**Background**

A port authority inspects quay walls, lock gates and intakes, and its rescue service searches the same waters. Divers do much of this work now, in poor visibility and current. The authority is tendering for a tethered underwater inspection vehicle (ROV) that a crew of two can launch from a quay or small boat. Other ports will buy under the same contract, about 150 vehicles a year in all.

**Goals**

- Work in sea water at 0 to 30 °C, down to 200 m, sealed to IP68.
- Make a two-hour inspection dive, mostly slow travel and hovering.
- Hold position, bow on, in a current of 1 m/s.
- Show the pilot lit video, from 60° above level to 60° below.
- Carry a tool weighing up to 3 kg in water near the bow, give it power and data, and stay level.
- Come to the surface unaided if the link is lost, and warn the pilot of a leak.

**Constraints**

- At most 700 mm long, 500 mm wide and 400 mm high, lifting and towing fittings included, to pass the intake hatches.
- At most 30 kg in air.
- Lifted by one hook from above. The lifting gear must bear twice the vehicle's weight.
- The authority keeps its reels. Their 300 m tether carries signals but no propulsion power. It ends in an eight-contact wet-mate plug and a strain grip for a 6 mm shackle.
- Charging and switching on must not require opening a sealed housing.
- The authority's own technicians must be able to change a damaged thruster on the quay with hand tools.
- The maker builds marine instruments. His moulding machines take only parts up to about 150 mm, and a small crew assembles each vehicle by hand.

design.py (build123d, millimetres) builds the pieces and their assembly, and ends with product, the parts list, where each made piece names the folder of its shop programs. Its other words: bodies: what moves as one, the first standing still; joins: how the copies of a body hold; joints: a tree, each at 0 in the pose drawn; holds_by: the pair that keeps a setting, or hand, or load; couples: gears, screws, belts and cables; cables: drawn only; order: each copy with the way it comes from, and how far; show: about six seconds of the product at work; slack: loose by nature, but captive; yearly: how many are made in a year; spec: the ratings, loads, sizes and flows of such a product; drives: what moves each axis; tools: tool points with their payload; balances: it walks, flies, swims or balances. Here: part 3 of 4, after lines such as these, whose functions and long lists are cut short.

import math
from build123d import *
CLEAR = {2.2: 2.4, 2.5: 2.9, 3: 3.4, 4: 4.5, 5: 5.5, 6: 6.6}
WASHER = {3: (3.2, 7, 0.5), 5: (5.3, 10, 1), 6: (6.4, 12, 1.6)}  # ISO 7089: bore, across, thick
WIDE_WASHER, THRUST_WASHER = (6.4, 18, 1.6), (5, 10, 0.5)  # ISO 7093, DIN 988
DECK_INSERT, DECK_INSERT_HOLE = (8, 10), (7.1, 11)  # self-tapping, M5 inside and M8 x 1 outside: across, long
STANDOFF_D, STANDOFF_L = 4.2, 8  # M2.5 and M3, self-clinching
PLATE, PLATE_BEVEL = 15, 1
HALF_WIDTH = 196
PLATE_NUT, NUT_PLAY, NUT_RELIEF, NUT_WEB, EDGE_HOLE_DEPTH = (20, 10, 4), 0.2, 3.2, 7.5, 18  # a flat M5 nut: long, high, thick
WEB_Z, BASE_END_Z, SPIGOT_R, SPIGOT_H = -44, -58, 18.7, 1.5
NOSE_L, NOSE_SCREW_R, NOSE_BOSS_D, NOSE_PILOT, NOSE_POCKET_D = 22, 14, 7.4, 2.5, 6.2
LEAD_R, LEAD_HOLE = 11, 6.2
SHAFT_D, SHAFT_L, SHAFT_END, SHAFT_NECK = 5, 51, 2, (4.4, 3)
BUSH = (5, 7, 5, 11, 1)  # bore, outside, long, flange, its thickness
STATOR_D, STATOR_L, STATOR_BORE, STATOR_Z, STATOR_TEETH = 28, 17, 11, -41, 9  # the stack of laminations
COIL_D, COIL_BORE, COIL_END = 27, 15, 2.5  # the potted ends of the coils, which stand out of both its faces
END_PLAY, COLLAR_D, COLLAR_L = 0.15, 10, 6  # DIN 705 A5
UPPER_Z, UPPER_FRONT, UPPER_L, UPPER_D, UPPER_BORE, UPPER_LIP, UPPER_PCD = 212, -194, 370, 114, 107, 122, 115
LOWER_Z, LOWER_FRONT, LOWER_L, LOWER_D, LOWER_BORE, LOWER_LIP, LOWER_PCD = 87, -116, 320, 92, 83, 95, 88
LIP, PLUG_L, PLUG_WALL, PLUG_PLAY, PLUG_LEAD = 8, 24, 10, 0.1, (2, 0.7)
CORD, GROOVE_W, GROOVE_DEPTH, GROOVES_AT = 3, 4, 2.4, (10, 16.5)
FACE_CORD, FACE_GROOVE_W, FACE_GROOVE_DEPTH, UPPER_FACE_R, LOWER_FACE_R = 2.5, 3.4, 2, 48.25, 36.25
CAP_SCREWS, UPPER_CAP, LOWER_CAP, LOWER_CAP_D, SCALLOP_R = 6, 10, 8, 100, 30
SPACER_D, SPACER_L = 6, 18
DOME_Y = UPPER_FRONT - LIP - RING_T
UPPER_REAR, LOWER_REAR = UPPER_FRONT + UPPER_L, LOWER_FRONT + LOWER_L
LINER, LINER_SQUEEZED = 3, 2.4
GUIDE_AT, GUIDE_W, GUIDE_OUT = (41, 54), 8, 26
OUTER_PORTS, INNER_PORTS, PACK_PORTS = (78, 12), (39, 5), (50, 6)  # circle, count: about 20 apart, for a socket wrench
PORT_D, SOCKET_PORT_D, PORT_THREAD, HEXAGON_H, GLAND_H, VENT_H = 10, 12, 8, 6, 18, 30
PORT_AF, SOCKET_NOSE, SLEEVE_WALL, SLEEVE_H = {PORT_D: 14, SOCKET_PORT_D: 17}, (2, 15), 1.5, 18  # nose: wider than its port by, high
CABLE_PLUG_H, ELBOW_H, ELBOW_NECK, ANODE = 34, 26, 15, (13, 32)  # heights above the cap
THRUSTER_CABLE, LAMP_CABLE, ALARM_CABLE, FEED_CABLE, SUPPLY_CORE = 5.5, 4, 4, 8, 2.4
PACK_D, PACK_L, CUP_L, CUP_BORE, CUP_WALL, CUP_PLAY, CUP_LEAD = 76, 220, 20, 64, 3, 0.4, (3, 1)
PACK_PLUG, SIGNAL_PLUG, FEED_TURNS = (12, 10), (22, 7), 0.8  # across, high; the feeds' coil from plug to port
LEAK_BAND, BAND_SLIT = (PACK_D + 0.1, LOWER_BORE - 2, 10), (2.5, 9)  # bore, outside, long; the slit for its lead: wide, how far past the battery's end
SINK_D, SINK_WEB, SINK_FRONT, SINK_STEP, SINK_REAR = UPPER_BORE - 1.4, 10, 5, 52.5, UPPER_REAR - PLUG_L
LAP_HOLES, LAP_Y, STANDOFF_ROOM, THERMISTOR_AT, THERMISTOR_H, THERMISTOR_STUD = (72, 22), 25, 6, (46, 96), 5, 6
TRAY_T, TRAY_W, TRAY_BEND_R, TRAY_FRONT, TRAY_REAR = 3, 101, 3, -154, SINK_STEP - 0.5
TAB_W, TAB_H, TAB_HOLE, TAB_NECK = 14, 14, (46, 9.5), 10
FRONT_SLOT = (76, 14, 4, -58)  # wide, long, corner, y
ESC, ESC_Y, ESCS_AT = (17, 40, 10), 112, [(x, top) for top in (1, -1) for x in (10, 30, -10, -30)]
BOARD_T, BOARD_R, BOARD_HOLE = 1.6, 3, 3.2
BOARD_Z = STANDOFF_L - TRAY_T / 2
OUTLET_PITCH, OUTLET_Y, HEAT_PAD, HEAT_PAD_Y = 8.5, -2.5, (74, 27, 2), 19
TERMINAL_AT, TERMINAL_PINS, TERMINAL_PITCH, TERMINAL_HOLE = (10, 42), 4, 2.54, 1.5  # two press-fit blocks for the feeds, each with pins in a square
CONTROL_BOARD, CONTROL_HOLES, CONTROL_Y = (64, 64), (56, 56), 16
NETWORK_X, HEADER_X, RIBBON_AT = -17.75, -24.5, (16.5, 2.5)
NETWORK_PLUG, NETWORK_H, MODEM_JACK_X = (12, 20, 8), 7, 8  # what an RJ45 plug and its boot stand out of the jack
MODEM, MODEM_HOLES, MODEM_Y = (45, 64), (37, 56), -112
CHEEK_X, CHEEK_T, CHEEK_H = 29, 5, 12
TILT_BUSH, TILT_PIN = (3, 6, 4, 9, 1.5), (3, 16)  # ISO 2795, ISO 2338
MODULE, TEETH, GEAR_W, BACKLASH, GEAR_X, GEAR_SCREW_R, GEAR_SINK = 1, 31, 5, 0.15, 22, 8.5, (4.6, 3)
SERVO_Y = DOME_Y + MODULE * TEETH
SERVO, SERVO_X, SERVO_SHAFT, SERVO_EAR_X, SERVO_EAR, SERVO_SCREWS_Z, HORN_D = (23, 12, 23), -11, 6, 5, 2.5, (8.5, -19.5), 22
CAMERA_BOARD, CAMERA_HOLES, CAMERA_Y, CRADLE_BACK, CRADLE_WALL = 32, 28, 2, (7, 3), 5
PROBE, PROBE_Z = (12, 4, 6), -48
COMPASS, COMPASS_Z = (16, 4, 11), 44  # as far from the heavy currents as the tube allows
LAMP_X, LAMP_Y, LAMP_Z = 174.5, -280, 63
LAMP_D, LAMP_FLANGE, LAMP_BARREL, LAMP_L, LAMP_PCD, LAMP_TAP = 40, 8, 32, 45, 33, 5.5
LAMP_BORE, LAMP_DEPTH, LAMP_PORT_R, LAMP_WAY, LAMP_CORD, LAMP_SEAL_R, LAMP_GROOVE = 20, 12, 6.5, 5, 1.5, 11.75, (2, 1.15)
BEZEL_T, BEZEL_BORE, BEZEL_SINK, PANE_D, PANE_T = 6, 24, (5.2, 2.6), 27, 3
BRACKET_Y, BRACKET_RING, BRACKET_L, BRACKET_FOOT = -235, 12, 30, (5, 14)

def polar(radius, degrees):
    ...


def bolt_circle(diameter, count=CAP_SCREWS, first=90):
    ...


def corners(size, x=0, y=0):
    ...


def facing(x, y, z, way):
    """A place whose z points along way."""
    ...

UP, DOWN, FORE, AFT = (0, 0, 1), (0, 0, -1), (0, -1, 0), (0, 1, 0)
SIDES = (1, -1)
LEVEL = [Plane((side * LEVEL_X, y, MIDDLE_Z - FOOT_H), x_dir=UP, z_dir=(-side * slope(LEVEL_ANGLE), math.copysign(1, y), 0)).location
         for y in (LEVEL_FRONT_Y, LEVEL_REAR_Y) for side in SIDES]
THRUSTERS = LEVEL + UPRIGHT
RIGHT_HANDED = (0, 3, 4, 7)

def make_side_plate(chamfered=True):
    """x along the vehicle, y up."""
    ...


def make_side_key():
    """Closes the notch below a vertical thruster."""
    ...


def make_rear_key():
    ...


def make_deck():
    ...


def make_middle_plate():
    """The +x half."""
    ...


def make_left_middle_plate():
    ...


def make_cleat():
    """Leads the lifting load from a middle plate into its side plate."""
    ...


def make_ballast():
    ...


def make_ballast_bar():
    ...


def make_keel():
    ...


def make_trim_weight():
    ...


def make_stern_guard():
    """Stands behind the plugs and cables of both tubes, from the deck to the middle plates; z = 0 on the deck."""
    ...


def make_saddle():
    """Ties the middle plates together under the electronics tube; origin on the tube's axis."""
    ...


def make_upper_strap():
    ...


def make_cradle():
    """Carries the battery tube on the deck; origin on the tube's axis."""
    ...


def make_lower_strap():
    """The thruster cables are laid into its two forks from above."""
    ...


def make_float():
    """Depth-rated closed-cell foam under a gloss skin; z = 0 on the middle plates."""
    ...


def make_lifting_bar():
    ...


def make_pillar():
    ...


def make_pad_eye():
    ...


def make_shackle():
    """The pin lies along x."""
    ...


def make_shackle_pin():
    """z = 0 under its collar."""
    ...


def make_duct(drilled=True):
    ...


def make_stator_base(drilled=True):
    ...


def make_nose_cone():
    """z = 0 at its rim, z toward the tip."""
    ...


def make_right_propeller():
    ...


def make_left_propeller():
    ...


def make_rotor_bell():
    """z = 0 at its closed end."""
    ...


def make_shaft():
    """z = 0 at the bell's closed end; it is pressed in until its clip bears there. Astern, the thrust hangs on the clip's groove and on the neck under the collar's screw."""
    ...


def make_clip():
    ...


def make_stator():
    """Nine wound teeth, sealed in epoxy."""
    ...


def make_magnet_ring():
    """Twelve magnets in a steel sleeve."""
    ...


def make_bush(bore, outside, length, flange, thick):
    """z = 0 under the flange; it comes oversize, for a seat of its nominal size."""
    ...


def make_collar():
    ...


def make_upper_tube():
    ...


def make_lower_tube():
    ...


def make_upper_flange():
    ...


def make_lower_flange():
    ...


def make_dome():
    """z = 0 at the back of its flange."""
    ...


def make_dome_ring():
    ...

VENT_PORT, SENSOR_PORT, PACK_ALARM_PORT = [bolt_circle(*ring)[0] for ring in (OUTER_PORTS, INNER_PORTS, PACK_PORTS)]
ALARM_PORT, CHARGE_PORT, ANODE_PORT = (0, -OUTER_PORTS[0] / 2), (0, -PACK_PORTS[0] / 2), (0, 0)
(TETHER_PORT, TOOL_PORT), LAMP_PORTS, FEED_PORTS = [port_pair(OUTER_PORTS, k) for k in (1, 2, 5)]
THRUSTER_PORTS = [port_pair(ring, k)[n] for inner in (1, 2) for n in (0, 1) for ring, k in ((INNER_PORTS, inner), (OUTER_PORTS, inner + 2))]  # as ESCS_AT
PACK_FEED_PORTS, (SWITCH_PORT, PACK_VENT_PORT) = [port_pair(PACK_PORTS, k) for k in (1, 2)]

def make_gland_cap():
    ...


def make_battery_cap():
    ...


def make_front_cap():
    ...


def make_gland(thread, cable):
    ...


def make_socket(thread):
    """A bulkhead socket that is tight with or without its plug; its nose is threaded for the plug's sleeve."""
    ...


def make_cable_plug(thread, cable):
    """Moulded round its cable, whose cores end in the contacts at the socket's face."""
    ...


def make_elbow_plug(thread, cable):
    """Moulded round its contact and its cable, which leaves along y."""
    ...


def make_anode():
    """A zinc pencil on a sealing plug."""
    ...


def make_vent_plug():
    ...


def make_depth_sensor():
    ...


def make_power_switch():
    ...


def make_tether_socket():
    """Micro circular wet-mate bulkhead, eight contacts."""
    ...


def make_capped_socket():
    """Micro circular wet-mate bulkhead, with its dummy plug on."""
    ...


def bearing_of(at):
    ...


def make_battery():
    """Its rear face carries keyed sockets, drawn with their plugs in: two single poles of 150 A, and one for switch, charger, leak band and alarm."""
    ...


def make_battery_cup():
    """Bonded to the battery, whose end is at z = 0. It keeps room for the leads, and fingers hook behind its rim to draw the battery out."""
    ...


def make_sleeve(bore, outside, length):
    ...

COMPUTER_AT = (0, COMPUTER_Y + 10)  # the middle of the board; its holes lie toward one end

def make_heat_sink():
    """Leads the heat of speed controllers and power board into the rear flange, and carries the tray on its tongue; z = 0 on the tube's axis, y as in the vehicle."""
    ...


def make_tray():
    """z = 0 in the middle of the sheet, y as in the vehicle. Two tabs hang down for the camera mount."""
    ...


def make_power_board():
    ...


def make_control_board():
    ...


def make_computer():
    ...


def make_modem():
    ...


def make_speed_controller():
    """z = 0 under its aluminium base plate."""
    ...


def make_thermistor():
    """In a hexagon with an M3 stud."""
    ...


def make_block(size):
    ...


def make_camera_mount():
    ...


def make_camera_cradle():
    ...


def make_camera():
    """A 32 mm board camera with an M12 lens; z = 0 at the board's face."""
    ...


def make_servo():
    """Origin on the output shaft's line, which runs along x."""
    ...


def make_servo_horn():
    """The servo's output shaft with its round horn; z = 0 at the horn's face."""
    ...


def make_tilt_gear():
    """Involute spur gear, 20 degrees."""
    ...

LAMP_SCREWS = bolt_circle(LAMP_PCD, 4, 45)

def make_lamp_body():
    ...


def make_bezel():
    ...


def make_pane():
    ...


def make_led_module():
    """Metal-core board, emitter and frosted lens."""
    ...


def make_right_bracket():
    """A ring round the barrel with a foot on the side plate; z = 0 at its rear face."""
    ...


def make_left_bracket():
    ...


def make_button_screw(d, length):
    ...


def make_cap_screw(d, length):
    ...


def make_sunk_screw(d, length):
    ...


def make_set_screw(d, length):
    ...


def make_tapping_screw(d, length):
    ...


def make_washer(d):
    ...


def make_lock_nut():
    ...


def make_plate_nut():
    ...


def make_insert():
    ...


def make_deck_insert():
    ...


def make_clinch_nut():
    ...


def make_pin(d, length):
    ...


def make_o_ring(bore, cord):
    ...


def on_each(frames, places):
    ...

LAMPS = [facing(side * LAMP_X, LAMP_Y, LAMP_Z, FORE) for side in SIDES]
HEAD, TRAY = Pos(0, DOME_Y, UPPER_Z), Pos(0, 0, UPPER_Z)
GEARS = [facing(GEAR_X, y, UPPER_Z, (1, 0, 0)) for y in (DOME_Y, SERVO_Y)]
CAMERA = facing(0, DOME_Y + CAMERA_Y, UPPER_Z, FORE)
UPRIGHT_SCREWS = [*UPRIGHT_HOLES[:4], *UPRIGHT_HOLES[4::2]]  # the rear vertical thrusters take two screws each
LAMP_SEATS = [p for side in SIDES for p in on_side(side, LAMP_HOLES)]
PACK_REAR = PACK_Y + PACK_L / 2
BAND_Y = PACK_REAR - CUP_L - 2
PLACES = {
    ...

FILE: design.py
    "Mount insert": [facing(side * TAB_HOLE[0], TRAY_FRONT, UPPER_Z - TAB_HOLE[1], AFT) for side in SIDES],
    "Tilt bush": [HEAD * facing(side * CHEEK_X, 0, 0, (-side, 0, 0)) for side in SIDES],
    "Tilt pin": [HEAD * facing(side * (GEAR_X - CRADLE_WALL), 0, 0, (side, 0, 0)) for side in SIDES],
    "Camera cradle": [HEAD],
    "Camera": [CAMERA],
    "Camera screw": on_each([CAMERA], [Pos(x, y) for x, y in corners((CAMERA_HOLES, CAMERA_HOLES))]),
    "Tilt servo": [Pos(0, SERVO_Y, UPPER_Z)],
    "Servo horn": GEARS[1:],
    "Servo screw": [facing(SERVO_EAR_X, SERVO_Y, UPPER_Z + z, (-1, 0, 0)) for z in SERVO_SCREWS_Z],
    "Tilt gear": GEARS,
    "Gear screw": on_each(GEARS, [Pos(x, y, GEAR_W - GEAR_SINK[1]) for x, y in bolt_circle(2 * GEAR_SCREW_R, 2)]),
    "Lamp body": LAMPS,
    "LED module": on_each(LAMPS, [Pos(0, 0, -LAMP_DEPTH)]),
    "Lamp O-ring": on_each(LAMPS, [Pos(0, 0, LAMP_CORD / 2 - LAMP_GROOVE[1])]),
    "Lamp window": LAMPS,
    "Bezel": LAMPS,
    "Bezel screw": on_each(LAMPS, [Pos(x, y, BEZEL_T - BEZEL_SINK[1]) for x, y in LAMP_SCREWS]),
    "Right bracket": [facing(LAMP_X, BRACKET_Y, LAMP_Z, FORE)],
    "Left bracket": [facing(-LAMP_X, BRACKET_Y, LAMP_Z, FORE)],
    "Bracket set screw": [facing(side * LAMP_X, BRACKET_Y - BRACKET_RING / 2, LAMP_Z - LAMP_BARREL / 2 - 4, DOWN) for side in SIDES],
    "Bracket washer": LAMP_SEATS,
    "Spring washer": [p * Pos(0, 0, WASHER[3][2]) for p in LAMP_SEATS],
    "Bracket screw": [p * Pos(0, 0, 2 * WASHER[3][2]) for p in LAMP_SEATS],
}


def copies(name, piece):
    return [place * piece for place in PLACES[name]]


if __name__ == "__main__":
    assembly = Compound(children=[
        *copies("Side plate", make_side_plate()),  # Side plate
        *copies("Side key", make_side_key()),  # Side key
        *copies("Rear key", make_rear_key()),  # Rear key
        *copies("Key screw", make_button_screw(4, 40)),  # Key screw
        *copies("Deck", make_deck()),  # Deck
        *copies("Middle plate", make_middle_plate()),  # Middle plate
        *copies("Left middle plate", make_left_middle_plate()),  # Left middle plate
        *copies("Frame washer", make_washer(5)),  # Frame washer
        *copies("Frame screw", make_button_screw(5, 30)),  # Frame screw
        *copies("Deck nut", make_plate_nut()),  # Deck nut
        *copies("Deck insert", make_deck_insert()),  # Deck insert
        *copies("Plate nut", make_plate_nut()),  # Plate nut
        *copies("Cleat", make_cleat()),  # Cleat
        *copies("Cleat screw", make_button_screw(5, 30)),  # Cleat screw
        *copies("Ballast block", make_ballast()),  # Ballast block
        *copies("Ballast bar", make_ballast_bar()),  # Ballast bar
        *copies("Ballast screw", make_sunk_screw(5, 20)),  # Ballast screw
        *copies("Keel weight", make_keel()),  # Keel weight
        *copies("Keel screw", make_sunk_screw(5, 25)),  # Keel screw
        *copies("Trim weight", make_trim_weight()),  # Trim weight
        *copies("Trim bolt", make_sunk_screw(5, 40)),  # Trim bolt
        *copies("Trim nut", make_lock_nut()),  # Trim nut
        *copies("Stern guard", make_stern_guard()),  # Stern guard
        *copies("Guard screw", make_button_screw(5, 16)),  # Guard screw
        *copies("Saddle", make_saddle()),  # Saddle
        *copies("Saddle screw", make_button_screw(5, 25)),  # Saddle screw
        *copies("Upper strap", make_upper_strap()),  # Upper strap
        *copies("Upper liner", make_sleeve(UPPER_D, UPPER_D + 2 * LINER, PLATE)),  # Upper liner
        *copies("Clamp bolt", make_cap_screw(5, 45)),  # Clamp bolt
        *copies("Clamp nut", make_lock_nut()),  # Clamp nut
        *copies("Cradle", make_cradle()),  # Cradle
        *copies("Lower strap", make_lower_strap()),  # Lower strap
        *copies("Lower liner", make_sleeve(LOWER_D, LOWER_D + 2 * LINER, PLATE)),  # Lower liner
        *copies("Cradle screw", make_button_screw(5, 30)),  # Cradle screw
        *copies("Strap screw", make_button_screw(5, 30)),  # Strap screw
        *copies("Float", make_float()),  # Float
        *copies("Pillar", make_pillar()),  # Pillar
        *copies("Wide washer", make_sleeve(*WIDE_WASHER)),  # Wide washer
        *copies("Pillar screw", make_button_screw(6, 30)),  # Pillar screw

        *copies("Lifting bar", make_lifting_bar()),  # Lifting bar
        *copies("Pillar washer", make_washer(6)),  # Pillar washer
        *copies("Bar screw", make_button_screw(6, 20)),  # Bar screw
        *copies("Pad eye", make_pad_eye()),  # Pad eye
        *copies("Eye screw", make_button_screw(5, 10)),  # Eye screw
        *copies("Shackle", make_shackle()),  # Shackle
        *copies("Shackle pin", make_shackle_pin()),  # Shackle pin
        *copies("Duct", make_duct()),  # Duct
        *copies("Foot insert", make_insert()),  # Foot insert
        *copies("Foot washer", make_washer(3)),  # Foot washer
        *copies("Foot screw", make_button_screw(3, 20)),  # Foot screw
        *copies("Stator base", make_stator_base()),  # Stator base
        *copies("Arm screw", make_button_screw(3, 8)),  # Arm screw
        *copies("Motor stator", make_stator()),  # Motor stator
        *copies("Shaft bush", make_bush(*BUSH)),  # Shaft bush
        *copies("Rotor bell", make_rotor_bell()),  # Rotor bell
        *copies("Magnet ring", make_magnet_ring()),  # Magnet ring
        *copies("Rotor shaft", make_shaft()),  # Rotor shaft
        *copies("Shaft clip", make_clip()),  # Shaft clip
        *copies("Thrust washer", make_sleeve(*THRUST_WASHER)),  # Thrust washer
        *copies("Shaft collar", make_collar()),  # Shaft collar
        *copies("Collar screw", make_set_screw(3, 3)),  # Collar screw
        *copies("Right propeller", make_right_propeller()),  # Right propeller
        *copies("Left propeller", make_left_propeller()),  # Left propeller
        *copies("Hub screw", make_button_screw(3, 8)),  # Hub screw
        *copies("Nose cone", make_nose_cone()),  # Nose cone
        *copies("Nose screw", make_tapping_screw(2.9, 9.5)),  # Nose screw
        *copies("Electronics tube", make_upper_tube()),  # Electronics tube
        *copies("Upper flange", make_upper_flange()),  # Upper flange
        *copies("Upper radial O-ring", make_o_ring(102, CORD)),  # Upper radial O-ring
        *copies("Upper face O-ring", make_o_ring(2 * UPPER_FACE_R - FACE_CORD, FACE_CORD)),  # Upper face O-ring
        *copies("Lock screw", make_button_screw(3, 8)),  # Lock screw
        *copies("Dome", make_dome()),  # Dome
        *copies("Dome ring", make_dome_ring()),  # Dome ring
        *copies("Ring screw", make_cap_screw(3, 14)),  # Ring screw
        *copies("Ear spacer", make_sleeve(CLEAR[3], SPACER_D, SPACER_L)),  # Ear spacer
        *copies("Ear screw", make_cap_screw(3, 35)),  # Ear screw
        *copies("Gland cap", make_gland_cap()),  # Gland cap
        *copies("Gland cap screw", make_cap_screw(3, 16)),  # Gland cap screw
        *copies("Thruster socket", make_socket(PORT_D)),  # Thruster socket
        *copies("Thruster plug", make_cable_plug(PORT_D, THRUSTER_CABLE)),  # Thruster plug
        *copies("Lamp socket", make_socket(PORT_D)),  # Lamp socket
        *copies("Lamp plug", make_cable_plug(PORT_D, LAMP_CABLE)),  # Lamp plug
        *copies("Lamp gland", make_gland(PORT_D, LAMP_CABLE)),  # Lamp gland
        *copies("Feed socket", make_socket(SOCKET_PORT_D)),  # Feed socket
        *copies("Feed plug", make_elbow_plug(SOCKET_PORT_D, FEED_CABLE)),  # Feed plug
        *copies("Alarm socket", make_socket(PORT_D)),  # Alarm socket
        *copies("Alarm plug", make_elbow_plug(PORT_D, ALARM_CABLE)),  # Alarm plug
        *copies("Anode", make_anode()),  # Anode
        *copies("Vent plug", make_vent_plug()),  # Vent plug
        *copies("Depth sensor", make_depth_sensor()),  # Depth sensor
        *copies("Tether socket", make_tether_socket()),  # Tether socket
        *copies("Tool socket", make_capped_socket()),  # Tool socket
        *copies("Charge socket", make_capped_socket()),  # Charge socket
        *copies("Power switch", make_power_switch()),  # Power switch
        *copies("Battery tube", make_lower_tube()),  # Battery tube
        *copies("Lower flange", make_lower_flange()),  # Lower flange
        *copies("Lower radial O-ring", make_o_ring(78, CORD)),  # Lower radial O-ring
        *copies("Lower face O-ring", make_o_ring(2 * LOWER_FACE_R - FACE_CORD, FACE_CORD)),  # Lower face O-ring
        *copies("Front cap", make_front_cap()),  # Front cap
        *copies("Battery cap", make_battery_cap()),  # Battery cap
        *copies("Lower cap screw", make_cap_screw(3, 14)),  # Lower cap screw
        *copies("Battery", make_battery()),  # Battery
        *copies("Battery cup", make_battery_cup()),  # Battery cup
        *copies("Leak band", make_sleeve(*LEAK_BAND)),  # Leak band
        *copies("Heat sink", make_heat_sink()),  # Heat sink
        *copies("Sink screw", make_cap_screw(4, 50)),  # Sink screw
        *copies("Thermistor", make_thermistor()),  # Thermistor
        *copies("Tray", make_tray()),  # Tray
        *copies("Lap nut", make_clinch_nut()),  # Lap nut
        *copies("Lap screw", make_sunk_screw(3, 8)),  # Lap screw
        *copies("Tray screw", make_button_screw(3, 8)),  # Tray screw
        *copies("Standoff", make_sleeve(3, STANDOFF_D, STANDOFF_L)),  # Standoff
        *copies("Board screw", make_button_screw(3, 8)),  # Board screw
        *copies("Computer standoff", make_sleeve(2.5, STANDOFF_D, STANDOFF_L)),  # Computer standoff
        *copies("Computer screw", make_button_screw(2.5, 6)),  # Computer screw
        *copies("Control board", make_control_board()),  # Control board
        *copies("Computer", make_computer()),  # Computer
        *copies("Power board", make_power_board()),  # Power board
        *copies("Thermal pad", make_block(HEAT_PAD)),  # Thermal pad
        *copies("Tether modem", make_modem()),  # Tether modem
        *copies("Speed controller", make_speed_controller()),  # Speed controller
        *copies("Controller screw", make_button_screw(3, 8)),  # Controller screw
        *copies("Leak probe", make_block(PROBE)),  # Leak probe
        *copies("Compass", make_block(COMPASS)),  # Compass
        *copies("Camera mount", make_camera_mount()),  # Camera mount
        *copies("Mount insert", make_insert()),  # Mount insert
        *copies("Tilt bush", make_bush(*TILT_BUSH)),  # Tilt bush
        *copies("Tilt pin", make_pin(*TILT_PIN)),  # Tilt pin
        *copies("Camera cradle", make_camera_cradle()),  # Camera cradle
        *copies("Camera", make_camera()),  # Camera
        *copies("Camera screw", make_tapping_screw(2.2, 6.5)),  # Camera screw
        *copies("Tilt servo", make_servo()),  # Tilt servo
        *copies("Servo horn", make_servo_horn()),  # Servo horn
        *copies("Servo screw", make_tapping_screw(2.2, 9.5)),  # Servo screw
        *copies("Tilt gear", make_tilt_gear()),  # Tilt gear
        *copies("Gear screw", make_tapping_screw(2.2, 6.5)),  # Gear screw
        *copies("Lamp body", make_lamp_body()),  # Lamp body
        *copies("LED module", make_led_module()),  # LED module
        *copies("Lamp O-ring", make_o_ring(2 * LAMP_SEAL_R - LAMP_CORD, LAMP_CORD)),  # Lamp O-ring
        *copies("Lamp window", make_pane()),  # Lamp window
        *copies("Bezel", make_bezel()),  # Bezel
        *copies("Bezel screw", make_cap_screw(2.5, 8)),  # Bezel screw
        *copies("Right bracket", make_right_bracket()),  # Right bracket
        *copies("Left bracket", make_left_bracket()),  # Left bracket
        *copies("Bracket set screw", make_set_screw(3, 4)),  # Bracket set screw
        *copies("Bracket washer", make_washer(3)),  # Bracket washer
        *copies("Spring washer", make_washer(3)),  # Spring washer
        *copies("Bracket screw", make_cap_screw(3, 20)),  # Bracket screw
    ])


# ---- The product
ALUMINIUM, EXTRUDED, STEEL, ACETAL = "aluminium 6061-T6", "aluminium 6063-T6", "stainless steel 316", "acetal (POM)"
BLACK, GLOSS, NYLON, RED, ANODISED, RUBBER = "#1c1c1d plastic", "#0c0c0d plastic", "#2a2a2c plastic", "#c0281e plastic", "black anodised", "black rubber"
MOTOR = "frameless brushless outer-rotor motor 2817, 9 slots, 12 poles, potted for flooded use, 24 V 250 W, sensorless"
TILT_SERVO = "micro servo 5 V 0.22 N m, metal gears 250:1, potentiometer"
THRUSTER_NAMES = [f"{end} {side} {kind} thruster" for kind in ("level", "vertical") for end in ("front", "rear") for side in ("port", "starboard")]

LAMP_NAMES, BRACKETS = ("port lamp", "starboard lamp"), ("Right bracket", "Left bracket")  # the brackets as seen from ahead


def made(folder, material, finish):
    return {"folder": folder, "material": material, "finish": finish}


def bought(name, material, finish, grams=None, **more):
    return {"bought": name, "material": material, "finish": finish, **({"grams": grams} if grams else {}), **more}


def stainless(name, finish="stainless steel"):
    return bought(name, STEEL, finish)


def nitrile(name):
    return bought(name, "rubber NBR", RUBBER)


def thread(male, d, pitch, start, end):
    return {"male": male, "d": d, "pitch": pitch, "from": start, "to": end}


def plate_nut():
    return bought("flat slot nut M5, 20 x 10 x 4", STEEL, "stainless steel", threads=[thread(False, 5, 0.8, (0, 0, 0), (0, 0, PLATE_NUT[2]))])


def fitting(name, d):
    return bought(name, ALUMINIUM, "#b3201a paint", threads=[thread(True, d, 1.5, (0, 0, 0), (0, 0, -PORT_THREAD))])


def bulkhead_socket(name, d):
    nose = thread(True, d + SOCKET_NOSE[0], 1, (0, 0, HEXAGON_H), (0, 0, SOCKET_NOSE[1]))
    return bought(f"dry-mate bulkhead connector, {name}, keyed, M{d}, with O-ring and leads, 300 m", ALUMINIUM, ANODISED, threads=[thread(True, d, 1.5, (0, 0, 0), (0, 0, -PORT_THREAD)), nose])


def cable_plug(name, d):
    return bought(f"dry-mate {name}, keyed, with locking sleeve, 300 m", "TPU", BLACK, threads=[thread(False, d + SOCKET_NOSE[0], 1, (0, 0, HEXAGON_H), (0, 0, SOCKET_NOSE[1]))])


def numbers(name, share=None):
    """The numbers of a piece's copies: all, those listed, or (k, n) for the k-th of n equal shares."""
    count = len(PLACES[name])
    if isinstance(share, tuple):
        each = count // share[1]
        return list(range(share[0] * each + 1, (share[0] + 1) * each + 1))
    return share or list(range(1, count + 1))


def named(name, share=None):
    return [f"{name}-{n}" for n in numbers(name, share)]


def point(place, x=0, y=0, z=0):
    return [round(v, 3) for v in (place * Pos(x, y, z)).position]


def heading(place, x=0, y=0, z=1):
    return [round(v, 5) + 0 for v in (place * Pos(x, y, z)).position - place.position]


def put(name, share=None, way=1, travel=40):
    """Steps that bring copies in from a direction, or from way times their own z."""
    steps = {}
    for n in numbers(name, share):
        start = way if isinstance(way, (tuple, list)) else heading(PLACES[name][n - 1], z=way)
        steps.setdefault(tuple(start), []).append(f"{name}-{n}")
    return [{"put": names, "from": list(start), "travel": travel} for start, names in steps.items()]


def group(name, steps, start, travel):
    return [{"group": name, "steps": steps}, {"put": [f"@{name}"], "from": list(start), "travel": travel}]


def propeller(k):
    hands = [j for j in range(8) if (j in RIGHT_HANDED) == (k in RIGHT_HANDED)]
    return "Right propeller" if k in RIGHT_HANDED else "Left propeller", [hands.index(k) + 1]


def rotor(k):
    parts = ("Rotor bell", "Magnet ring", "Rotor shaft", "Shaft clip", "Thrust washer", "Shaft collar", "Collar screw", "Hub screw")
    return [*named(*propeller(k)), *[copy for name in parts for copy in named(name, (k, 8))]]


def lamp(k):
    parts = ("Lamp body", "LED module", "Lamp O-ring", "Lamp window", "Bezel", "Bezel screw", "Bracket set screw", "Bracket washer", "Spring washer", "Bracket screw")
    return [f"{BRACKETS[k]}-1", *named("Lamp gland", (k, 2)), *[copy for name in parts for copy in named(name, (k, 2))]]


def build_thruster(k, start):
    mine, tail = (k, 8), heading(THRUSTERS[k])
    shaft = [*put("Rotor shaft", mine), *put("Shaft clip", mine, heading(THRUSTERS[k], -1, 0, 0), 12)]
    return group(THRUSTER_NAMES[k], [
        *put("Stator base", mine), *put("Motor stator", mine), *put("Shaft bush", mine),
        *group(f"rotor {k + 1}", [*put("Rotor bell", mine), *put("Magnet ring", mine, -1), *group(f"shaft {k + 1}", shaft, tail, 60), *put("Thrust washer", mine, -1, 60)], tail, 60),
        *put("Shaft collar", mine, -1), *put("Collar screw", mine), *put(*propeller(k)), *put("Hub screw", mine),
        *put("Nose cone", mine), *put("Nose screw", mine),
        *group(f"duct {k + 1}", [*put("Duct", mine), *put("Foot insert", mine)], tail, 70), *put("Arm screw", mine)], start, 60)


def build_lamp(k):
    mine = (k, 2)
    return group(f"lamp {k + 1}", [
        *put("Lamp body", mine), *put("LED module", mine), *put("Lamp O-ring", mine), *put("Lamp window", mine), *put("Bezel", mine), *put("Bezel screw", mine),
        *put(BRACKETS[k], way=-1, travel=60), *put("Bracket set screw", mine), *put("Lamp gland", mine)], (-SIDES[k], 0, 0), 40)


def build_side(k):
    mine, inward = (k, 2), (-SIDES[k], 0, 0)
    screws = [len(LEVEL) * 4 + k * len(UPRIGHT_SCREWS) + n + 1 for n in range(len(UPRIGHT_SCREWS))]
    return group(f"side {k + 1}", [
        *put("Side plate", mine), *put("Side key", mine), *put("Rear key", mine), *put("Key screw", mine, travel=45),
        *build_thruster(4 + k, inward), *build_thruster(6 + k, inward), *put("Foot washer", screws), *put("Foot screw", screws),
        *build_lamp(k), *put("Bracket washer", mine), *put("Spring washer", mine), *put("Bracket screw", mine)], (SIDES[k], 0, 0), 130)


def frame_screws(share):
    return [*put("Frame washer", share), *put("Frame screw", share)]


def sealed_flange(tube, k):
    mine = (k, 2)
    radial_rings = [step for n in numbers(f"{tube} radial O-ring", mine) for step in put(f"{tube} radial O-ring", [n], -1)]
    return [*put(f"{tube} flange", mine), *radial_rings, *put(f"{tube} face O-ring", mine)]


CAMERA_HEAD = [
    *put("Camera mount"), *put("Mount insert"), *put("Leak probe", way=AFT), *put("Compass", way=AFT), *put("Tilt bush", travel=10),
    {"put": ["Tilt servo-1", "Servo horn-1"], "from": list(FORE), "travel": 50}, *put("Servo screw"), *put("Tilt gear", [2], FORE, 70), *put("Gear screw", (1, 2)),
    *group("camera", [*put("Camera cradle"), *put("Camera"), *put("Camera screw"), *put("Tilt gear", [1]), *put("Gear screw", (0, 2))], FORE, 40), *put("Tilt pin")]
POWER_SCREWS = [5, 6, 7, 8]  # of the board screws
ELECTRONICS = [  # Wired on the open tray, with the sockets' own leads; then closed, tried and tested under vacuum, all on the bench
    *sealed_flange("Upper", 1),
    *group("heat sink", [*put("Heat sink"), *put("Speed controller"), *put("Controller screw")], FORE, 30), *put("Sink screw", travel=55), *put("Thermistor"),
    *group("tray", [*put("Tray"), *put("Standoff", way=-1), *put("Computer standoff", way=-1), *put("Lap nut"), *put("Control board"), *put("Computer"), *put("Tether modem"),
                    *put("Board screw", [n for n in numbers("Board screw") if n not in POWER_SCREWS]), *put("Computer screw"),
                    *group("camera head", CAMERA_HEAD, FORE, 30), *put("Tray screw", travel=12)], UP, 30),
    *put("Lap screw"), *put("Thermal pad", way=DOWN), *put("Power board"), *put("Board screw", POWER_SCREWS),
    *group("gland cap", [*put("Gland cap"), *put("Feed socket", (0, 2)), *put("Tether socket"), *put("Tool socket"), *put("Depth sensor"), *put("Thruster socket"), *put("Lamp socket"),
                         *put("Alarm socket", [1]), *put("Vent plug", [1]), *put("Anode", [1])], AFT, 30), *put("Gland cap screw"),
    *group("lined upper tube", [*put("Electronics tube"), *put("Upper liner", [1], FORE, 30), *put("Upper liner", [2], AFT, 40)], FORE, 430), *put("Lock screw", [4, 5, 6]),
    *group("dome end", [*sealed_flange("Upper", 0), *put("Dome"), *put("Dome ring", travel=70), *put("Ring screw")], FORE, 80), *put("Lock screw", [1, 2, 3])]
BATTERY_TUBE = [
    *put("Battery tube"), *put("Lower liner", [1], FORE, 100), *put("Lower liner", [2], AFT, 110),
    *group("front end", [*sealed_flange("Lower", 0), *put("Front cap"), *put("Lower cap screw", (0, 2))], FORE, 40), *put("Lock screw", [7, 8]),
    *group("pack", [*put("Battery"), *put("Leak band", travel=60), *put("Battery cup")], AFT, 320),
    *group("rear end", [*sealed_flange("Lower", 1), *put("Battery cap"), *put("Lower cap screw", (1, 2)), *put("Feed socket", (1, 2)), *put("Charge socket"), *put("Alarm socket", [2]),
                        *put("Vent plug", [2]), *put("Power switch"), *put("Anode", [2])], AFT, 40), *put("Lock screw", [9, 10])]
DECK_GROUP = [
    *put("Deck"), *put("Deck insert"), *put("Cradle", way=UP), *put("Cradle screw"),
    *group("battery tube", BATTERY_TUBE, UP, 60), *put("Lower strap", way=UP, travel=60), *put("Strap screw"), *put("Deck nut", way=UP, travel=20)]
LEVEL_SCREWS = list(range(1, len(LEVEL) * 4 + 1))
ORDER = [
    *put("Saddle", way=DOWN), *put("Middle plate"), *put("Left middle plate"), *put("Saddle screw"), *put("Plate nut", way=UP, travel=20), *put("Cleat"), *put("Cleat screw"),
    *put("Wide washer"), *put("Pillar"), *put("Pillar screw"),
    *[step for k in range(4) for step in build_thruster(k, DOWN)], *put("Foot washer", LEVEL_SCREWS), *put("Foot screw", LEVEL_SCREWS),
    *build_side(0), *frame_screws(list(range(4, 14))), *group("deck", DECK_GROUP, DOWN, 160), *frame_screws([1, 2, 3]), *build_side(1), *frame_screws((1, 2)),
    *group("electronics tube", ELECTRONICS, UP, 150), *put("Upper strap", way=UP, travel=80), *put("Clamp bolt", travel=50), *put("Clamp nut"),
    *put("Ear spacer", way=DOWN), *put("Ear screw"),
    # Both tubes are shut and strapped in before any cable meets them; the plugs go on from the middle of the cap outward, and a jumper's two plugs together
    *put("Thruster plug", [1, 3, 5, 7], travel=15), *put("Thruster plug", [2, 4, 6, 8], travel=15), *put("Lamp plug", travel=15), *put("Alarm plug", travel=15), *put("Feed plug", travel=15),
    *put("Stern guard", way=AFT, travel=100), *put("Guard screw"), *put("Trim weight"), *put("Trim bolt", travel=45), *put("Trim nut", travel=15), *put("Float", travel=110),
    *group("lifting eye", [*put("Lifting bar"), *put("Pad eye"), *put("Eye screw")], UP, 30), *put("Pillar washer"), *put("Bar screw"),
    *put("Shackle", travel=60), *put("Shackle pin"),
    *put("Ballast block"), *put("Ballast bar"), *put("Ballast screw"), *put("Keel weight"), *put("Keel screw")]


def joined(name, to, how):
    """Joins each copy of a piece to the copy of another that it belongs to."""
    each = len(PLACES[name]) // len(PLACES[to])
    return [[copy, f"{to}-{k // each + 1}", how] for k, copy in enumerate(named(name))]


JOINS = [
    *joined("Foot insert", "Duct", "press"), *joined("Mount insert", "Camera mount", "press"),  # knurled, and melted in with a hot tip
    *joined("Standoff", "Tray", "press"), *joined("Computer standoff", "Tray", "press"), *joined("Lap nut", "Tray", "press"),  # their heads clinch into the sheet
    *joined("Shaft bush", "Stator base", "press"), *joined("Rotor shaft", "Rotor bell", "press"),  # both are also trapped: by bell and collar, and by the clip
    *joined("Motor stator", "Stator base", "glue"), *joined("Magnet ring", "Rotor bell", "glue"), *joined("Thrust washer", "Rotor bell", "glue"),
    *joined("LED module", "Lamp body", "glue"), *joined("Battery cup", "Battery", "glue"), *joined("Leak band", "Battery", "glue"), *joined("Thermal pad", "Heat sink", "glue"),
    *joined("Leak probe", "Camera mount", "glue"), *joined("Compass", "Camera mount", "glue"), *joined("Tilt bush", "Camera mount", "glue"), *joined("Tilt pin", "Camera cradle", "glue"),
    *joined("Upper liner", "Electronics tube", "press"), *joined("Lower liner", "Battery tube", "press"),  # rubber bands, stretched on by hand
    *joined("Upper liner", "Upper strap", "clamp"), *joined("Lower liner", "Lower strap", "clamp")]
# Hexagon nuts have nylon inserts, and screws in flat nuts or other metal a nylon locking patch, which the sizes' names leave out
# The deck's inserts are driven in flush, so that a weight is drawn against them and not against the plastic
# Speed controllers, tray and the heat sink's shoes are bedded in heat-conducting paste
# A rotor's bell is anodised all over, bore and threads too; shaft, clip, washer and hub screws go in wet with epoxy sealant, so that no sea water reaches where steel meets aluminium


# Sockets on the two boards, in the vehicle's x and y
OUTLET_COLUMN = {(10, -1): 1, (10, 1): 2, (30, 1): 3, (30, -1): 4}
ESC_SOCKETS = [(math.copysign(OUTLET_PITCH * OUTLET_COLUMN[abs(x), top], x), OUTLET_Y) for x, top in ESCS_AT]
PULSE_SOCKETS = [(x / 2, CONTROL_Y + 22.5 - 4 * top) for x, top in ESCS_AT]
POWER_SOCKETS = {"plus": TERMINAL_AT, "minus": (-TERMINAL_AT[0], TERMINAL_AT[1]), "tool": (0, OUTLET_Y), "link": (0, -44), "computer": (13, -44), "modem": (-13, -44), "port lamp": (28, -36), "starboard lamp": (-28, -36)}
CONTROL_SOCKETS = {"link": (0, -11), "computer": (16, -10), "leak": (-16, -10), "servo": (-26, 3), "tool": (-26, 27), "depth": (26, 27), "compass": (26, 9),
                   "alarm": (-25, 36), "thermistor": (25, 36)}
BOARD_FACE = BOARD_Z + BOARD_T
HEADER_Z, NETWORK_Z, LUG_Z = BOARD_FACE + 8.5, BOARD_FACE + NETWORK_H, -BOARD_FACE - 7
SLOT_Y, XT30_PITCH = FRONT_SLOT[3], 5
CAP_Y, PACK_CAP_Y = UPPER_REAR + LIP, LOWER_REAR + LIP
PORT_Y, PACK_PORT_Y, LOOP_Y = CAP_Y + UPPER_CAP - PORT_THREAD, PACK_CAP_Y + LOWER_CAP - PORT_THREAD, CAP_Y + UPPER_CAP + CABLE_PLUG_H
CONTACT_Y = CAP_Y + UPPER_CAP + SOCKET_NOSE[1]
ESC_LEAD_Z = SINK_WEB / 2 + 6.7


def cable(d, *stations, finish=RUBBER):
    """Stations are (point, heading), or (point, heading, body) off the frame."""
    return {"d": d, "finish": finish, "through": [[body[0] if body else "frame", [round(v, 2) for v in at], [round(v, 4) for v in Vector(way).normalized()]] for at, way, *body in stations]}


def mirrored(side, stations):
    return [((side * x, y, z), (side * u, v, w)) for (x, y, z), (u, v, w) in stations]


def in_tube(*stations, axis=UPPER_Z):
    """Stations whose z counts from a tube's axis."""
    return [((x, y, axis + z), *rest) for (x, y, z), *rest in stations]


def u_turn(start, end, way):
    """Half a circle that leaves start along way and comes back to end."""
    half = (Vector(end) - Vector(start)) / 2
    out = Vector(way) * half.length
    return [(tuple(Vector(start) + half * (1 - c) + out * s), tuple(half * s + out * c)) for c, s in (polar(1, angle) for angle in range(0, 181, 45))]


def plug(x, y, top, rise=6):
    """The last stations of a lead that drops into a socket on the upper (1) or lower (-1) board."""
    return [((x, y, top * (BOARD_FACE + rise)), (0, 0, -top)), ((x, y, top * BOARD_FACE), (0, 0, -top))]


def backward(stations):
    return [(at, tuple(-v for v in way)) for at, way in reversed(stations)]


def from_port(port, y=PORT_Y):
    return (port[0], y, port[1]), FORE


GUIDE_X, GUIDE_Z = GUIDE_AT[0], LOWER_Z + GUIDE_AT[1]
THRUSTER_RUNS = [  # the port side's: front level, rear level, front vertical, rear vertical
    [((174, -146, 128), (0, 0.45, -0.9)), ((162, -130, 97), (-0.7, 0.35, -0.6)), ((138, -113, 97), (-0.62, 0.42, 0.66)), ((110, -96, 128), (-0.65, 0.4, 0.64)),
     ((70, -78, 138), (-0.9, 0.45, 0)), ((GUIDE_X, -42, GUIDE_Z - 3), AFT), ((GUIDE_X, 120, GUIDE_Z - 3), AFT), ((38, LOOP_Y, 146), AFT)],
    [((171, 152, 150), FORE), ((146, 126, 156), (-1, 0, 0)), ((95, 126, 157), (-1, 0, 0)), ((60, 160, 157), AFT), ((63, LOOP_Y, 161), AFT)],
    [((134, -107, 168), (-1, 0.2, 0)), ((72, -88, 155), (-0.85, 0.45, -0.25)), ((GUIDE_X, -44, GUIDE_Z + 3), AFT), ((GUIDE_X, 120, GUIDE_Z + 3), AFT), ((44, LOOP_Y, 154), AFT)],
    [((134, 111, 167), (-1, 0, 0)), ((100, 111, 165), (-1, 0, 0)), ((70, 140, 164), AFT), ((68, LOOP_Y, 176), AFT)]]
PORT_OF = [4, 6, 5, 7, 0, 2, 1, 3]  # each thruster's socket and speed controller


def thruster_cable(k):
    """From the stator through the plug to its socket."""
    (x, z), nose, run = THRUSTER_PORTS[PORT_OF[k]], heading(THRUSTERS[k], z=-1), mirrored(SIDES[k % 2], THRUSTER_RUNS[k // 2])
    return cable(THRUSTER_CABLE, *[(point(THRUSTERS[k], LEAD_R, 0, at), nose) for at in (STATOR_Z - COIL_END, BASE_END_Z - NOSE_L)], *run[:-1], *u_turn(run[-1][0], (x, LOOP_Y, UPPER_Z + z), AFT),
                 ((x, CONTACT_Y, UPPER_Z + z), FORE))


def esc_leads(k):
    """The motor lead, the two supply cores and the pulse lead of a speed controller; those of the far side pass the heat sink's window."""
    (x, top), (px, py), (sx, sy), front, z = ESCS_AT[k], ESC_SOCKETS[k], PULSE_SOCKETS[k], ESC_Y - ESC[1] / 2, ESCS_AT[k][1] * ESC_LEAD_Z
    side, column = math.copysign(1, x), OUTLET_COLUMN[abs(x), top]
    start, run_x = side * {1: 4, 2: 16.5, 3: 24.5, 4: 34}[column], side * {1: 4, 2: 16.5, 3: 24.5, 4: 33}[column]  # clear of the feed cables
    cores = []
    for pole, colour in ((1, RED), (-1, RUBBER)):
        down = [((start, 72 - 1.8 * pole, 0), (0, -0.35, -1))] * (top > 0)
        cores.append(cable(SUPPLY_CORE, *in_tube(((start, front, z + 1.5 * pole), FORE), *down, ((run_x, 45 - 1.5 * pole, -33 + 1.8 * pole), FORE), ((px, py + 12, -33 + 1.8 * pole), FORE),
                                                 *plug(px, py + pole * XT30_PITCH / 2, -1, 13)), finish=colour))
    start = side * {1: 8, 2: 13, 3: 35, 4: 27.5}[column]
    up = [((side * {1: 8, 4: 20.5}[column], 74, 0), (0, -0.4, 1))] if top < 0 else []
    pulse = cable(1.4, *in_tube(((start, front, z), FORE), *up, ((sx, sy + 7, 24 + 2 * top), FORE), *plug(sx, sy, 1, 9 + 2 * top)), finish="white plastic")
    return [cable(THRUSTER_CABLE, *in_tube(from_port(THRUSTER_PORTS[k]), ((x, ESC_Y + ESC[1] / 2, z), FORE))), *cores, pulse]


def lamp_cables(side):
    """From the lamp to its plug, and from the socket to the power board."""
    (x, z), (px, py), edge = LAMP_PORTS[0], POWER_SOCKETS["port lamp"], HALF_WIDTH - LAMP_CABLE / 2 - 0.5
    low = LAMP_Z - LAMP_PORT_R
    in_lamp = [((side * LAMP_X, LAMP_Y + back, low), AFT, LAMP_NAMES[SIDES.index(side)]) for back in (LAMP_DEPTH, LAMP_L + GLAND_H + 2)]
    outside = [((edge - 6, -185, 46), (0.3, 1, -0.3)), ((edge, -140, 35), AFT), ((edge, 200, 35), AFT), ((edge, 245, 52), (0, 0.8, 0.6)), ((edge, 270, 100), UP), ((edge, 270, 165), UP),
               ((175, 270, 184), (-1, 0, 0)), ((80, 270, 184), (-1, 0, 0)), ((50, 264, 212), (-0.45, -0.4, 0.8)), *[((x, y, UPPER_Z + z), FORE) for y in (LOOP_Y, CONTACT_Y)]]
    inside = in_tube(from_port((x, z)), ((35, 100, 24), FORE), ((36, -5, 24), FORE), ((px, -45, 24), FORE), ((px, SLOT_Y - 3, 8), DOWN), *u_turn((px, SLOT_Y - 3, -16), (px, py, -16), DOWN), plug(px, py, -1)[1])
    return [cable(LAMP_CABLE, *in_lamp, *mirrored(side, outside)), cable(3, *mirrored(side, inside))]


def coil(port, radius, turns, lag, start, end):
    """A lead that winds from the battery's face to a port of its cap, and so has the slack to draw the rear end 80 mm clear of the tube."""
    sweep = 360 * turns - lag
    steps, climb = math.ceil(sweep / 45), (end - start) / math.radians(sweep) / radius
    stations = []
    for n in range(steps + 1):
        angle = bearing_of(port) - 360 * turns + sweep * n / steps
        (x, z), (u, w) = polar(radius, angle), polar(1, angle + 90)
        stations.append(((x, PACK_REAR + start + (end - start) * n / steps, z), (u, climb, w)))
    if radius == PACK_PORTS[0] / 2:  # a thick lead steepens evenly into its port
        (x, z), (u, w) = polar(radius, bearing_of(port) - 0.3 * lag), polar(1, bearing_of(port) - 0.3 * lag + 90)
        stations.append(((x, 0.65 * (PACK_REAR + end) + 0.35 * PACK_PORT_Y, z), (u, 1, w)))
    return in_tube(*stations, ((port[0], PACK_PORT_Y, port[1]), AFT), axis=LOWER_Z)


def jumper(d, low, high, finish=RUBBER):
    """An S of two equal arcs between the right-angle plugs on the two caps, and in each plug the contact that it is crimped to."""
    ends = [Vector(low[0], PACK_CAP_Y + LOWER_CAP + ELBOW_H, LOWER_Z + low[1]), Vector(high[0], CAP_Y + UPPER_CAP + ELBOW_H, UPPER_Z + high[1])]
    a, b = ends[0] + Vector(UP) * ELBOW_NECK, ends[1] - Vector(UP) * ELBOW_NECK
    chord = (b - a).normalized()
    return [cable(d, (tuple(ends[0]), UP), (tuple(a), UP), (tuple((a + b) / 2), tuple(2 * chord.Z * chord - Vector(UP))), (tuple(b), UP), (tuple(ends[1]), UP), finish=finish),
            *[cable(d, ((x, y, z), FORE), ((x, y - ELBOW_H + SOCKET_NOSE[1], z), FORE), finish="brass") for x, y, z in ends]]


def feed_cables(k):
    """One pole: from its plug on the battery to the cap, from tube to tube, and on to its screw terminal on the power board."""
    (x, y), colour = POWER_SOCKETS[("plus", "minus")[k]], (RED, RUBBER)[k]
    return [cable(FEED_CABLE, *coil(PACK_FEED_PORTS[k], PACK_PORTS[0] / 2, FEED_TURNS, 57, PACK_PLUG[1] / 2, 31), finish=colour), *jumper(FEED_CABLE, PACK_FEED_PORTS[k], FEED_PORTS[k], colour),
            cable(FEED_CABLE, *in_tube(from_port(FEED_PORTS[k]), ((x, 110, -27), FORE), ((x, y + 14, LUG_Z), FORE), ((x, y, LUG_Z), FORE)), finish=colour)]


def servo_lead(k, colour):
    """One core of the tilt servo's flat cable."""
    x, y = CONTROL_SOCKETS["servo"]
    return cable(1, *in_tube(((-6, SERVO_Y + SERVO[1] / 2, 4 + k), AFT), ((-13, TRAY_FRONT - 3, 5 + k), (-0.5, 1, 0)), ((-37, -146, 13 + k), (-0.3, 1, 0.4)),
                             ((-40, -100, 17 + k), AFT), ((-40, -35, 17 + k), AFT), ((x, y - 8, 20 + k), AFT), *plug(x, y + 2 * k, 1)), finish=f"{colour} plastic")


def through_front_slot(socket, *end):
    """From a socket of the power board up through the tray's front slot."""
    x, y = POWER_SOCKETS[socket]
    return [*backward(plug(x, y, -1))[:1], *u_turn((x, y, -16), (x, SLOT_Y - 2, -16), DOWN), *end]


def from_ahead(socket, z):
    """The last stations of a lead that runs aft at a height and drops into a socket of the control board."""
    x, y = CONTROL_SOCKETS[socket]
    return [((x, y - 8, z), AFT), *plug(x, y, 1, z - 8 - BOARD_FACE)]


def from_astern(socket, z):
    x, y = CONTROL_SOCKETS[socket]
    return [((x, y + 8, z), FORE), *plug(x, y, 1, z - 8 - BOARD_FACE)]


# Electrics
#   21.6 V, 115 A: battery (180 A cells, 150 A fuse, output enabled by the power switch) > two feeds of 16 mm2, each a jumper between two 150 A sockets
#       > power board (lugs on 180 A terminals, shunt, surge diode, storage) > four cut-off transistors > for each thruster a 30 A fuse and an XT30 lead of 2 x 1.5 mm2
#       > speed controller of 30 A > 25 A socket and plug > cable of 3 x 1.5 mm2 > stator; no encoders or brakes
#       At its rated torque a thruster gives 170 W, for 43 N, and loses 95 W in winding, cable and driver: 14 A at 19 V. At the peak it draws 20 A. All eight take 112 A and 160 A
#       Each speed controller is set to limit its own branch to 20 A. The control board reads the shunt, shows current and charge to the pilot,
#       and throttles a sum over 116 A after a second. A shorted branch opens its own fuse only
#   21.6 V, 1.4 A: power board (a 2 A fuse and a dimmer transistor for each lamp) > sockets and plugs > two 4 mm cables > LED modules
#   21.6 V, 2 A: power board (3 A fuse) > tool socket, which also has a pulse and a serial pair from the control board
#   25.2 V, 5 A: charger ashore > charge socket > the battery's charge input, which keeps the pins dead; the tube stays shut
#   5 V, 3 A: power board's converter > computer (which feeds the camera), modem, and by the link cable the control board and the tilt servo
#   3.3 V, 0.1 A: control board's regulator > microcontroller, inertial sensor, compass, depth sensor, leak probe, thermistor
#   Pulses: control board > speed controllers, servo, dimmer, tool. Data: tether socket > modem > computer > control board
#   Stop: the cut-off transistors conduct only while microcontroller and computer both hold a gate high. So the pilot's stop button
#       or a lost link takes the thrusters' power away, even if one processor hangs; the power switch cuts the battery's output
#   Leaks: leak probe > filter > microcontroller, which warns the pilot after a wet second and leaves him the thrust to surface
#       Leak band > the battery's protection board, which is always awake: once wet it refuses charge until the tube has been opened, and closes a contact > alarm jumper > control board
#   Heat: the control board throttles the thrusters when the thermistor finds the heat sink over 70 C, or when the battery's second contact reports cells over 60 C
#   Plugs: only like leads fit like sockets. Power board: XT30 for the speed controllers, Micro-Fit for the tool, XH for 5 V, PH with 2 pins for the lamps and 6 for the link
#       Control board: GH with 4 pins for the sensor bus, 5 for the tool, 6 for the computer, 3 for the alarm and 2 for a signal with its ground; PH with 3 for the servo
CABLES = [
    *[thruster_cable(k) for k in range(8)], *[lead for k in range(8) for lead in esc_leads(k)], *[lead for side in SIDES for lead in lamp_cables(side)], *[lead for k in range(2) for lead in feed_cables(k)],
    *[cable(d, *coil(polar(PACK_PORTS[0] / 2 + core, bearing_of(port)), 9.5 + core, 2.5, 110, SIGNAL_PLUG[1] + d / 2, 42), finish=colour)
      for d, port in ((1.2, SWITCH_PORT), (1.8, CHARGE_PORT)) for core, colour in ((1.2, RED), (-1.2, RUBBER))],
    cable(2, *coil(PACK_ALARM_PORT, 9.5, 2.5, 110, SIGNAL_PLUG[1] + 1, 42), finish="white plastic"), *jumper(ALARM_CABLE, PACK_ALARM_PORT, ALARM_PORT),

    cable(2, *in_tube(from_port(ALARM_PORT), ((0, 125, -24), (0, -1, 0.3)), ((0, 96, -20), FORE), ((-4, 81, -4), (-0.6, -0.2, 1)), ((-11, 77, 22), (-0.4, -0.7, 0.7)), *from_astern("alarm", 24)), finish="white plastic"),
    cable(1.4, *in_tube(*[((0, y, -PACK_D / 2 - 1.5), AFT) for y in (BAND_Y, PACK_REAR)], ((0, PACK_REAR + 5, -PACK_D / 2 + 4), UP), ((0, PACK_REAR + 5, -SIGNAL_PLUG[0] / 2), UP), axis=LOWER_Z), finish="white plastic"),
    cable(1.4, *in_tube(((*THERMISTOR_AT, SINK_WEB / 2 + THERMISTOR_H), UP), ((42, 86, 18), (-0.4, -1, 0)), *from_astern("thermistor", 20)), finish="white plastic"),
    cable(2.6, *in_tube(*through_front_slot("link", ((0, SLOT_Y - 2, 13), UP), ((0, SLOT_Y + 8, 23), AFT), *from_ahead("link", 23))), finish="grey plastic"),
    cable(2, *in_tube(*through_front_slot("computer", ((13, SLOT_Y - 2, 20), UP), ((9, -70, 29), (-0.6, -1, 0)), ((HEADER_X, -132, 29), FORE), ((HEADER_X, -141, HEADER_Z), DOWN))), finish=RED),
    cable(2, *in_tube(*backward(plug(*POWER_SOCKETS["modem"], -1, 11)), ((-10, -53, -27), (0.5, -1, 0)), ((19, -86, -24), FORE), ((19, MODEM_Y + 18, -BOARD_FACE - 7), UP)), finish=RED),
    cable(2.2, *in_tube(from_port(TETHER_PORT), ((21, 100, 36), FORE), ((21, -40, 36), FORE), ((21, SLOT_Y + 2, 20), DOWN), ((21, SLOT_Y + 1, -3), DOWN),
                        ((14, -69, -14), (-0.6, -1, 0)), ((8, MODEM_Y + 30, -14), FORE)), finish="#e6cc00 plastic"),
    cable(2.5, *in_tube(*u_turn((NETWORK_X, COMPUTER_AT[1] + 45 + NETWORK_PLUG[1], NETWORK_Z), (-36, COMPUTER_AT[1] + 45 + NETWORK_PLUG[1], NETWORK_Z), AFT), ((-36, SLOT_Y + 3, 3), DOWN),
                        ((-36, SLOT_Y + 3, -5), DOWN), ((-23, SLOT_Y + 4, -NETWORK_Z), (1, 0, 0)), ((-MODEM_JACK_X, MODEM_Y + 24.5 + NETWORK_PLUG[1], -NETWORK_Z), FORE)), finish="#1d4f9c plastic"),
    cable(2.2, *in_tube(((HEADER_X, -126, HEADER_Z), UP), ((-26, -116, 27), AFT), ((-18, -70, 33), (0.5, 1, 0)), *from_ahead("computer", 29))),
    cable(2, *in_tube(from_port(SENSOR_PORT), ((0, 140, SENSOR_PORT[1]), FORE), ((14, 70, 31), (0.3, -1, 0)), *from_astern("depth", 30)), finish="grey plastic"),
    cable(2.6, *in_tube(from_port((TOOL_PORT[0] + 1.5, TOOL_PORT[1])), ((0, 92, 19), (0, -1, -0.3)), ((0, 68, -8), (0, -0.4, -1)), ((0, 45, -31), FORE), ((0, OUTLET_Y + 9, -31), FORE),
                        *plug(*POWER_SOCKETS["tool"], -1, 14)), finish=RED),
    cable(2, *in_tube(from_port((TOOL_PORT[0] - 1.5, TOOL_PORT[1])), *from_astern("tool", 30)), finish="grey plastic"),
    cable(2, *in_tube(((0, TRAY_FRONT + COMPASS[1], COMPASS_Z), AFT), ((8, -60, 42), AFT), ((22, -14, 30), (0.4, 1, -0.3)), *from_ahead("compass", 28)), finish="grey plastic"),
    cable(1.4, *in_tube(((0, TRAY_FRONT + PROBE[1], PROBE_Z), AFT), ((-22, -76, -36), AFT), ((-22, SLOT_Y - 2, -18), UP), ((-22, SLOT_Y - 2, -2), UP), ((-22, SLOT_Y + 6, 5), AFT),
                        ((-20, -36, 5), AFT), *from_ahead("leak", 22)), finish="white plastic"),
    *[servo_lead(k - 1, colour) for k, colour in enumerate(("#4a2c1a", "#c0281e", "#d9731a"))],
    cable(1, *in_tube(((0, DOME_Y + CAMERA_Y + BOARD_T + 4, 0), AFT, "camera"), ((0, DOME_Y + 12, 0), AFT, "camera"), ((-10, DOME_Y + 21, 4), (-1, 0.1, 0.4)),
                      ((-23, DOME_Y + 24, 16), UP), ((-13, DOME_Y + 30, 29), (1, 0.6, 0)), ((0, DOME_Y + 44, 28), AFT), ((0, TRAY_FRONT, 28), AFT),
                      ((RIBBON_AT[0], -114, 22), AFT), ((RIBBON_AT[0], COMPUTER_AT[1] + RIBBON_AT[1], BOARD_FACE + 5.5), DOWN)), finish="white plastic"),
]

product = {
    "name": "Tethered underwater inspection ROV with eight thrusters",
    "yearly": 150,
    "pieces": {
        "Side plate": made("side_plate", "HDPE", BLACK),
        "Side key": made("side_key", "HDPE", BLACK),
        "Rear key": made("rear_key", "HDPE", BLACK),
        "Key screw": stainless("ISO7380 M4x40"),
        "Deck": made("deck", "HDPE", BLACK),
        "Middle plate": made("middle_plate", "HDPE", BLACK),
        "Left middle plate": made("left_middle_plate", "HDPE", BLACK),
        "Frame washer": stainless("ISO7089 M5"),
        "Frame screw": stainless("ISO7380 M5x30"),
        "Deck nut": plate_nut(),
        "Deck insert": bought("self-tapping threaded insert M5, M8 x 1 outside, 10 long", STEEL, "stainless steel",
                              threads=[thread(male, d, pitch, (0, 0, 0), (0, 0, -DECK_INSERT[1])) for male, d, pitch in ((True, DECK_INSERT[0], -1), (False, 5, 0.8))]),
        "Plate nut": plate_nut(),
        "Cleat": made("cleat", ALUMINIUM, ANODISED),
        "Cleat screw": stainless("ISO7380 M5x30"),
        "Ballast block": made("ballast_block", STEEL, "stainless steel"),
        "Ballast bar": made("ballast_bar", STEEL, "stainless steel"),
        "Ballast screw": stainless("ISO10642 M5x20"),
        "Keel weight": made("keel_weight", STEEL, "stainless steel"),
        "Keel screw": stainless("ISO10642 M5x25"),
        "Trim weight": made("trim_weight", STEEL, "stainless steel"),
        "Trim bolt": stainless("ISO10642 M5x40"),
        "Trim nut": stainless("ISO7040 M5"),
        "Stern guard": made("stern_guard", STEEL, "stainless steel"),
        "Guard screw": stainless("ISO7380 M5x16"),
        "Saddle": made("saddle", ACETAL, BLACK),
        "Saddle screw": stainless("ISO7380 M5x25"),
        "Upper strap": made("upper_strap", ACETAL, BLACK),
        "Upper liner": bought("flat rubber band 114 x 15 x 3, 50 Shore A", "rubber EPDM", RUBBER),
        "Clamp bolt": stainless("ISO4762 M5x45"),
        "Clamp nut": stainless("ISO7040 M5"),
        "Cradle": made("cradle", ACETAL, BLACK),
        "Lower strap": made("lower_strap", ACETAL, BLACK),
        "Lower liner": bought("flat rubber band 92 x 15 x 3, 50 Shore A", "rubber EPDM", RUBBER),
        "Cradle screw": stainless("ISO7380 M5x30"),
        "Strap screw": stainless("ISO7380 M5x30"),
        "Float": made("float", "foam", "#e6cc00 paint"),  # cast at FOAM_DENSITY it weighs 2.7 kg, and the ballast is sized for that
        "Pillar": made("pillar", STEEL, "stainless steel"),
        "Wide washer": stainless("wide washer ISO 7093 M6"),
        "Pillar screw": stainless("ISO7380 M6x30"),
        "Lifting bar": made("lifting_bar", STEEL, "blackened steel"),
        "Pillar washer": stainless("ISO7089 M6"),
        "Bar screw": stainless("ISO7380 M6x20"),
        "Pad eye": bought("oblong pad eye 10 mm", STEEL, "blackened steel"),
        "Eye screw": stainless("ISO7380 M5x10", "blackened steel"),
        "Shackle": bought("long D shackle 6 mm", STEEL, "stainless steel"),
        "Shackle pin": bought("long D shackle 6 mm", STEEL, "stainless steel"),
        "Duct": made("duct", "PC", GLOSS),
        "Foot insert": {"bought": "INSERT M3x4"},
        "Foot washer": stainless("ISO7089 M3"),
        "Foot screw": stainless("ISO7380 M3x20"),
        "Stator base": made("stator_base", "PC", GLOSS),
        "Arm screw": stainless("ISO7380 M3x8", "blackened steel"),
        "Motor stator": bought(MOTOR, "electrical steel M270-35A", "#2f6b3a paint", 58),
        "Shaft bush": bought("flanged plain bearing 5 x 7 x 5, water-lubricated, grade for fast shafts under water", "PPS bearing compound", "#55565a plastic"),
        "Rotor bell": made("rotor_bell", ALUMINIUM, "aluminium"),
        "Magnet ring": bought(MOTOR, "stainless steel 430", "nickel", 32),
        "Rotor shaft": made("rotor_shaft", STEEL, "stainless steel"),
        "Shaft clip": stainless("DIN6799 4"),
        "Thrust washer": stainless("shim ring DIN 988 5 x 10 x 0.5, ground"),
        "Shaft collar": bought("shaft collar DIN 705 A5", STEEL, "stainless steel", threads=[thread(False, 3, 0.5, (-COLLAR_D / 2, 0, -COLLAR_L / 2), (-SHAFT_D / 2, 0, -COLLAR_L / 2))]),
        "Collar screw": stainless("ISO4026 M3x3"),
        "Right propeller": made("right_propeller", "PC", GLOSS),
        "Left propeller": made("left_propeller", "PC", GLOSS),
        "Hub screw": stainless("ISO7380 M3x8"),
        "Nose cone": made("nose_cone", "PC", GLOSS),
        "Nose screw": stainless("TAPPING 2.9x9.5"),
        "Electronics tube": made("electronics_tube", ALUMINIUM, ANODISED),
        "Upper flange": made("upper_flange", ALUMINIUM, ANODISED),
        "Upper radial O-ring": nitrile("ORING 102x3"),
        "Upper face O-ring": nitrile("ORING 94x2.5"),
        "Lock screw": stainless("ISO7380 M3x8"),
        "Dome": bought("optical dome port 96 mm, 4.5 mm wall, 300 m", "acrylic", "clear"),
        "Dome ring": made("dome_ring", ALUMINIUM, ANODISED),
        "Ring screw": stainless("ISO4762 M3x14"),
        "Ear spacer": bought("spacer sleeve 6 x 3.4 x 18", ALUMINIUM, ANODISED),
        "Ear screw": stainless("ISO4762 M3x35"),
        "Gland cap": made("gland_cap", ALUMINIUM, ANODISED),
        "Gland cap screw": stainless("ISO4762 M3x16"),
        "Thruster socket": bulkhead_socket("3 pins, 25 A", PORT_D),
        "Thruster plug": cable_plug("cable plug, 3 pins, 25 A", PORT_D),
        "Lamp socket": bulkhead_socket("2 pins, 10 A", PORT_D),
        "Lamp plug": cable_plug("cable plug, 2 pins, 10 A", PORT_D),
        "Lamp gland": fitting("cable gland M10 for 4 mm, with O-ring, 300 m", PORT_D),
        "Feed socket": bulkhead_socket("1 pin, 150 A", SOCKET_PORT_D),  # plus and minus are keyed differently
        "Feed plug": cable_plug("right-angle cable plug, 1 pin, 150 A", SOCKET_PORT_D),
        "Alarm socket": bulkhead_socket("4 pins, 5 A", PORT_D),
        "Alarm plug": cable_plug("right-angle cable plug, 4 pins, 5 A", PORT_D),
        "Anode": fitting("zinc pencil anode on a plug M10, with O-ring", PORT_D) | {"material": "zinc", "finish": "zinc"},
        "Vent plug": fitting("pressure relief valve 0.5 bar, 5 mm bore, 400 l/min at 2 bar, with vacuum test port, M10, with O-ring", PORT_D),
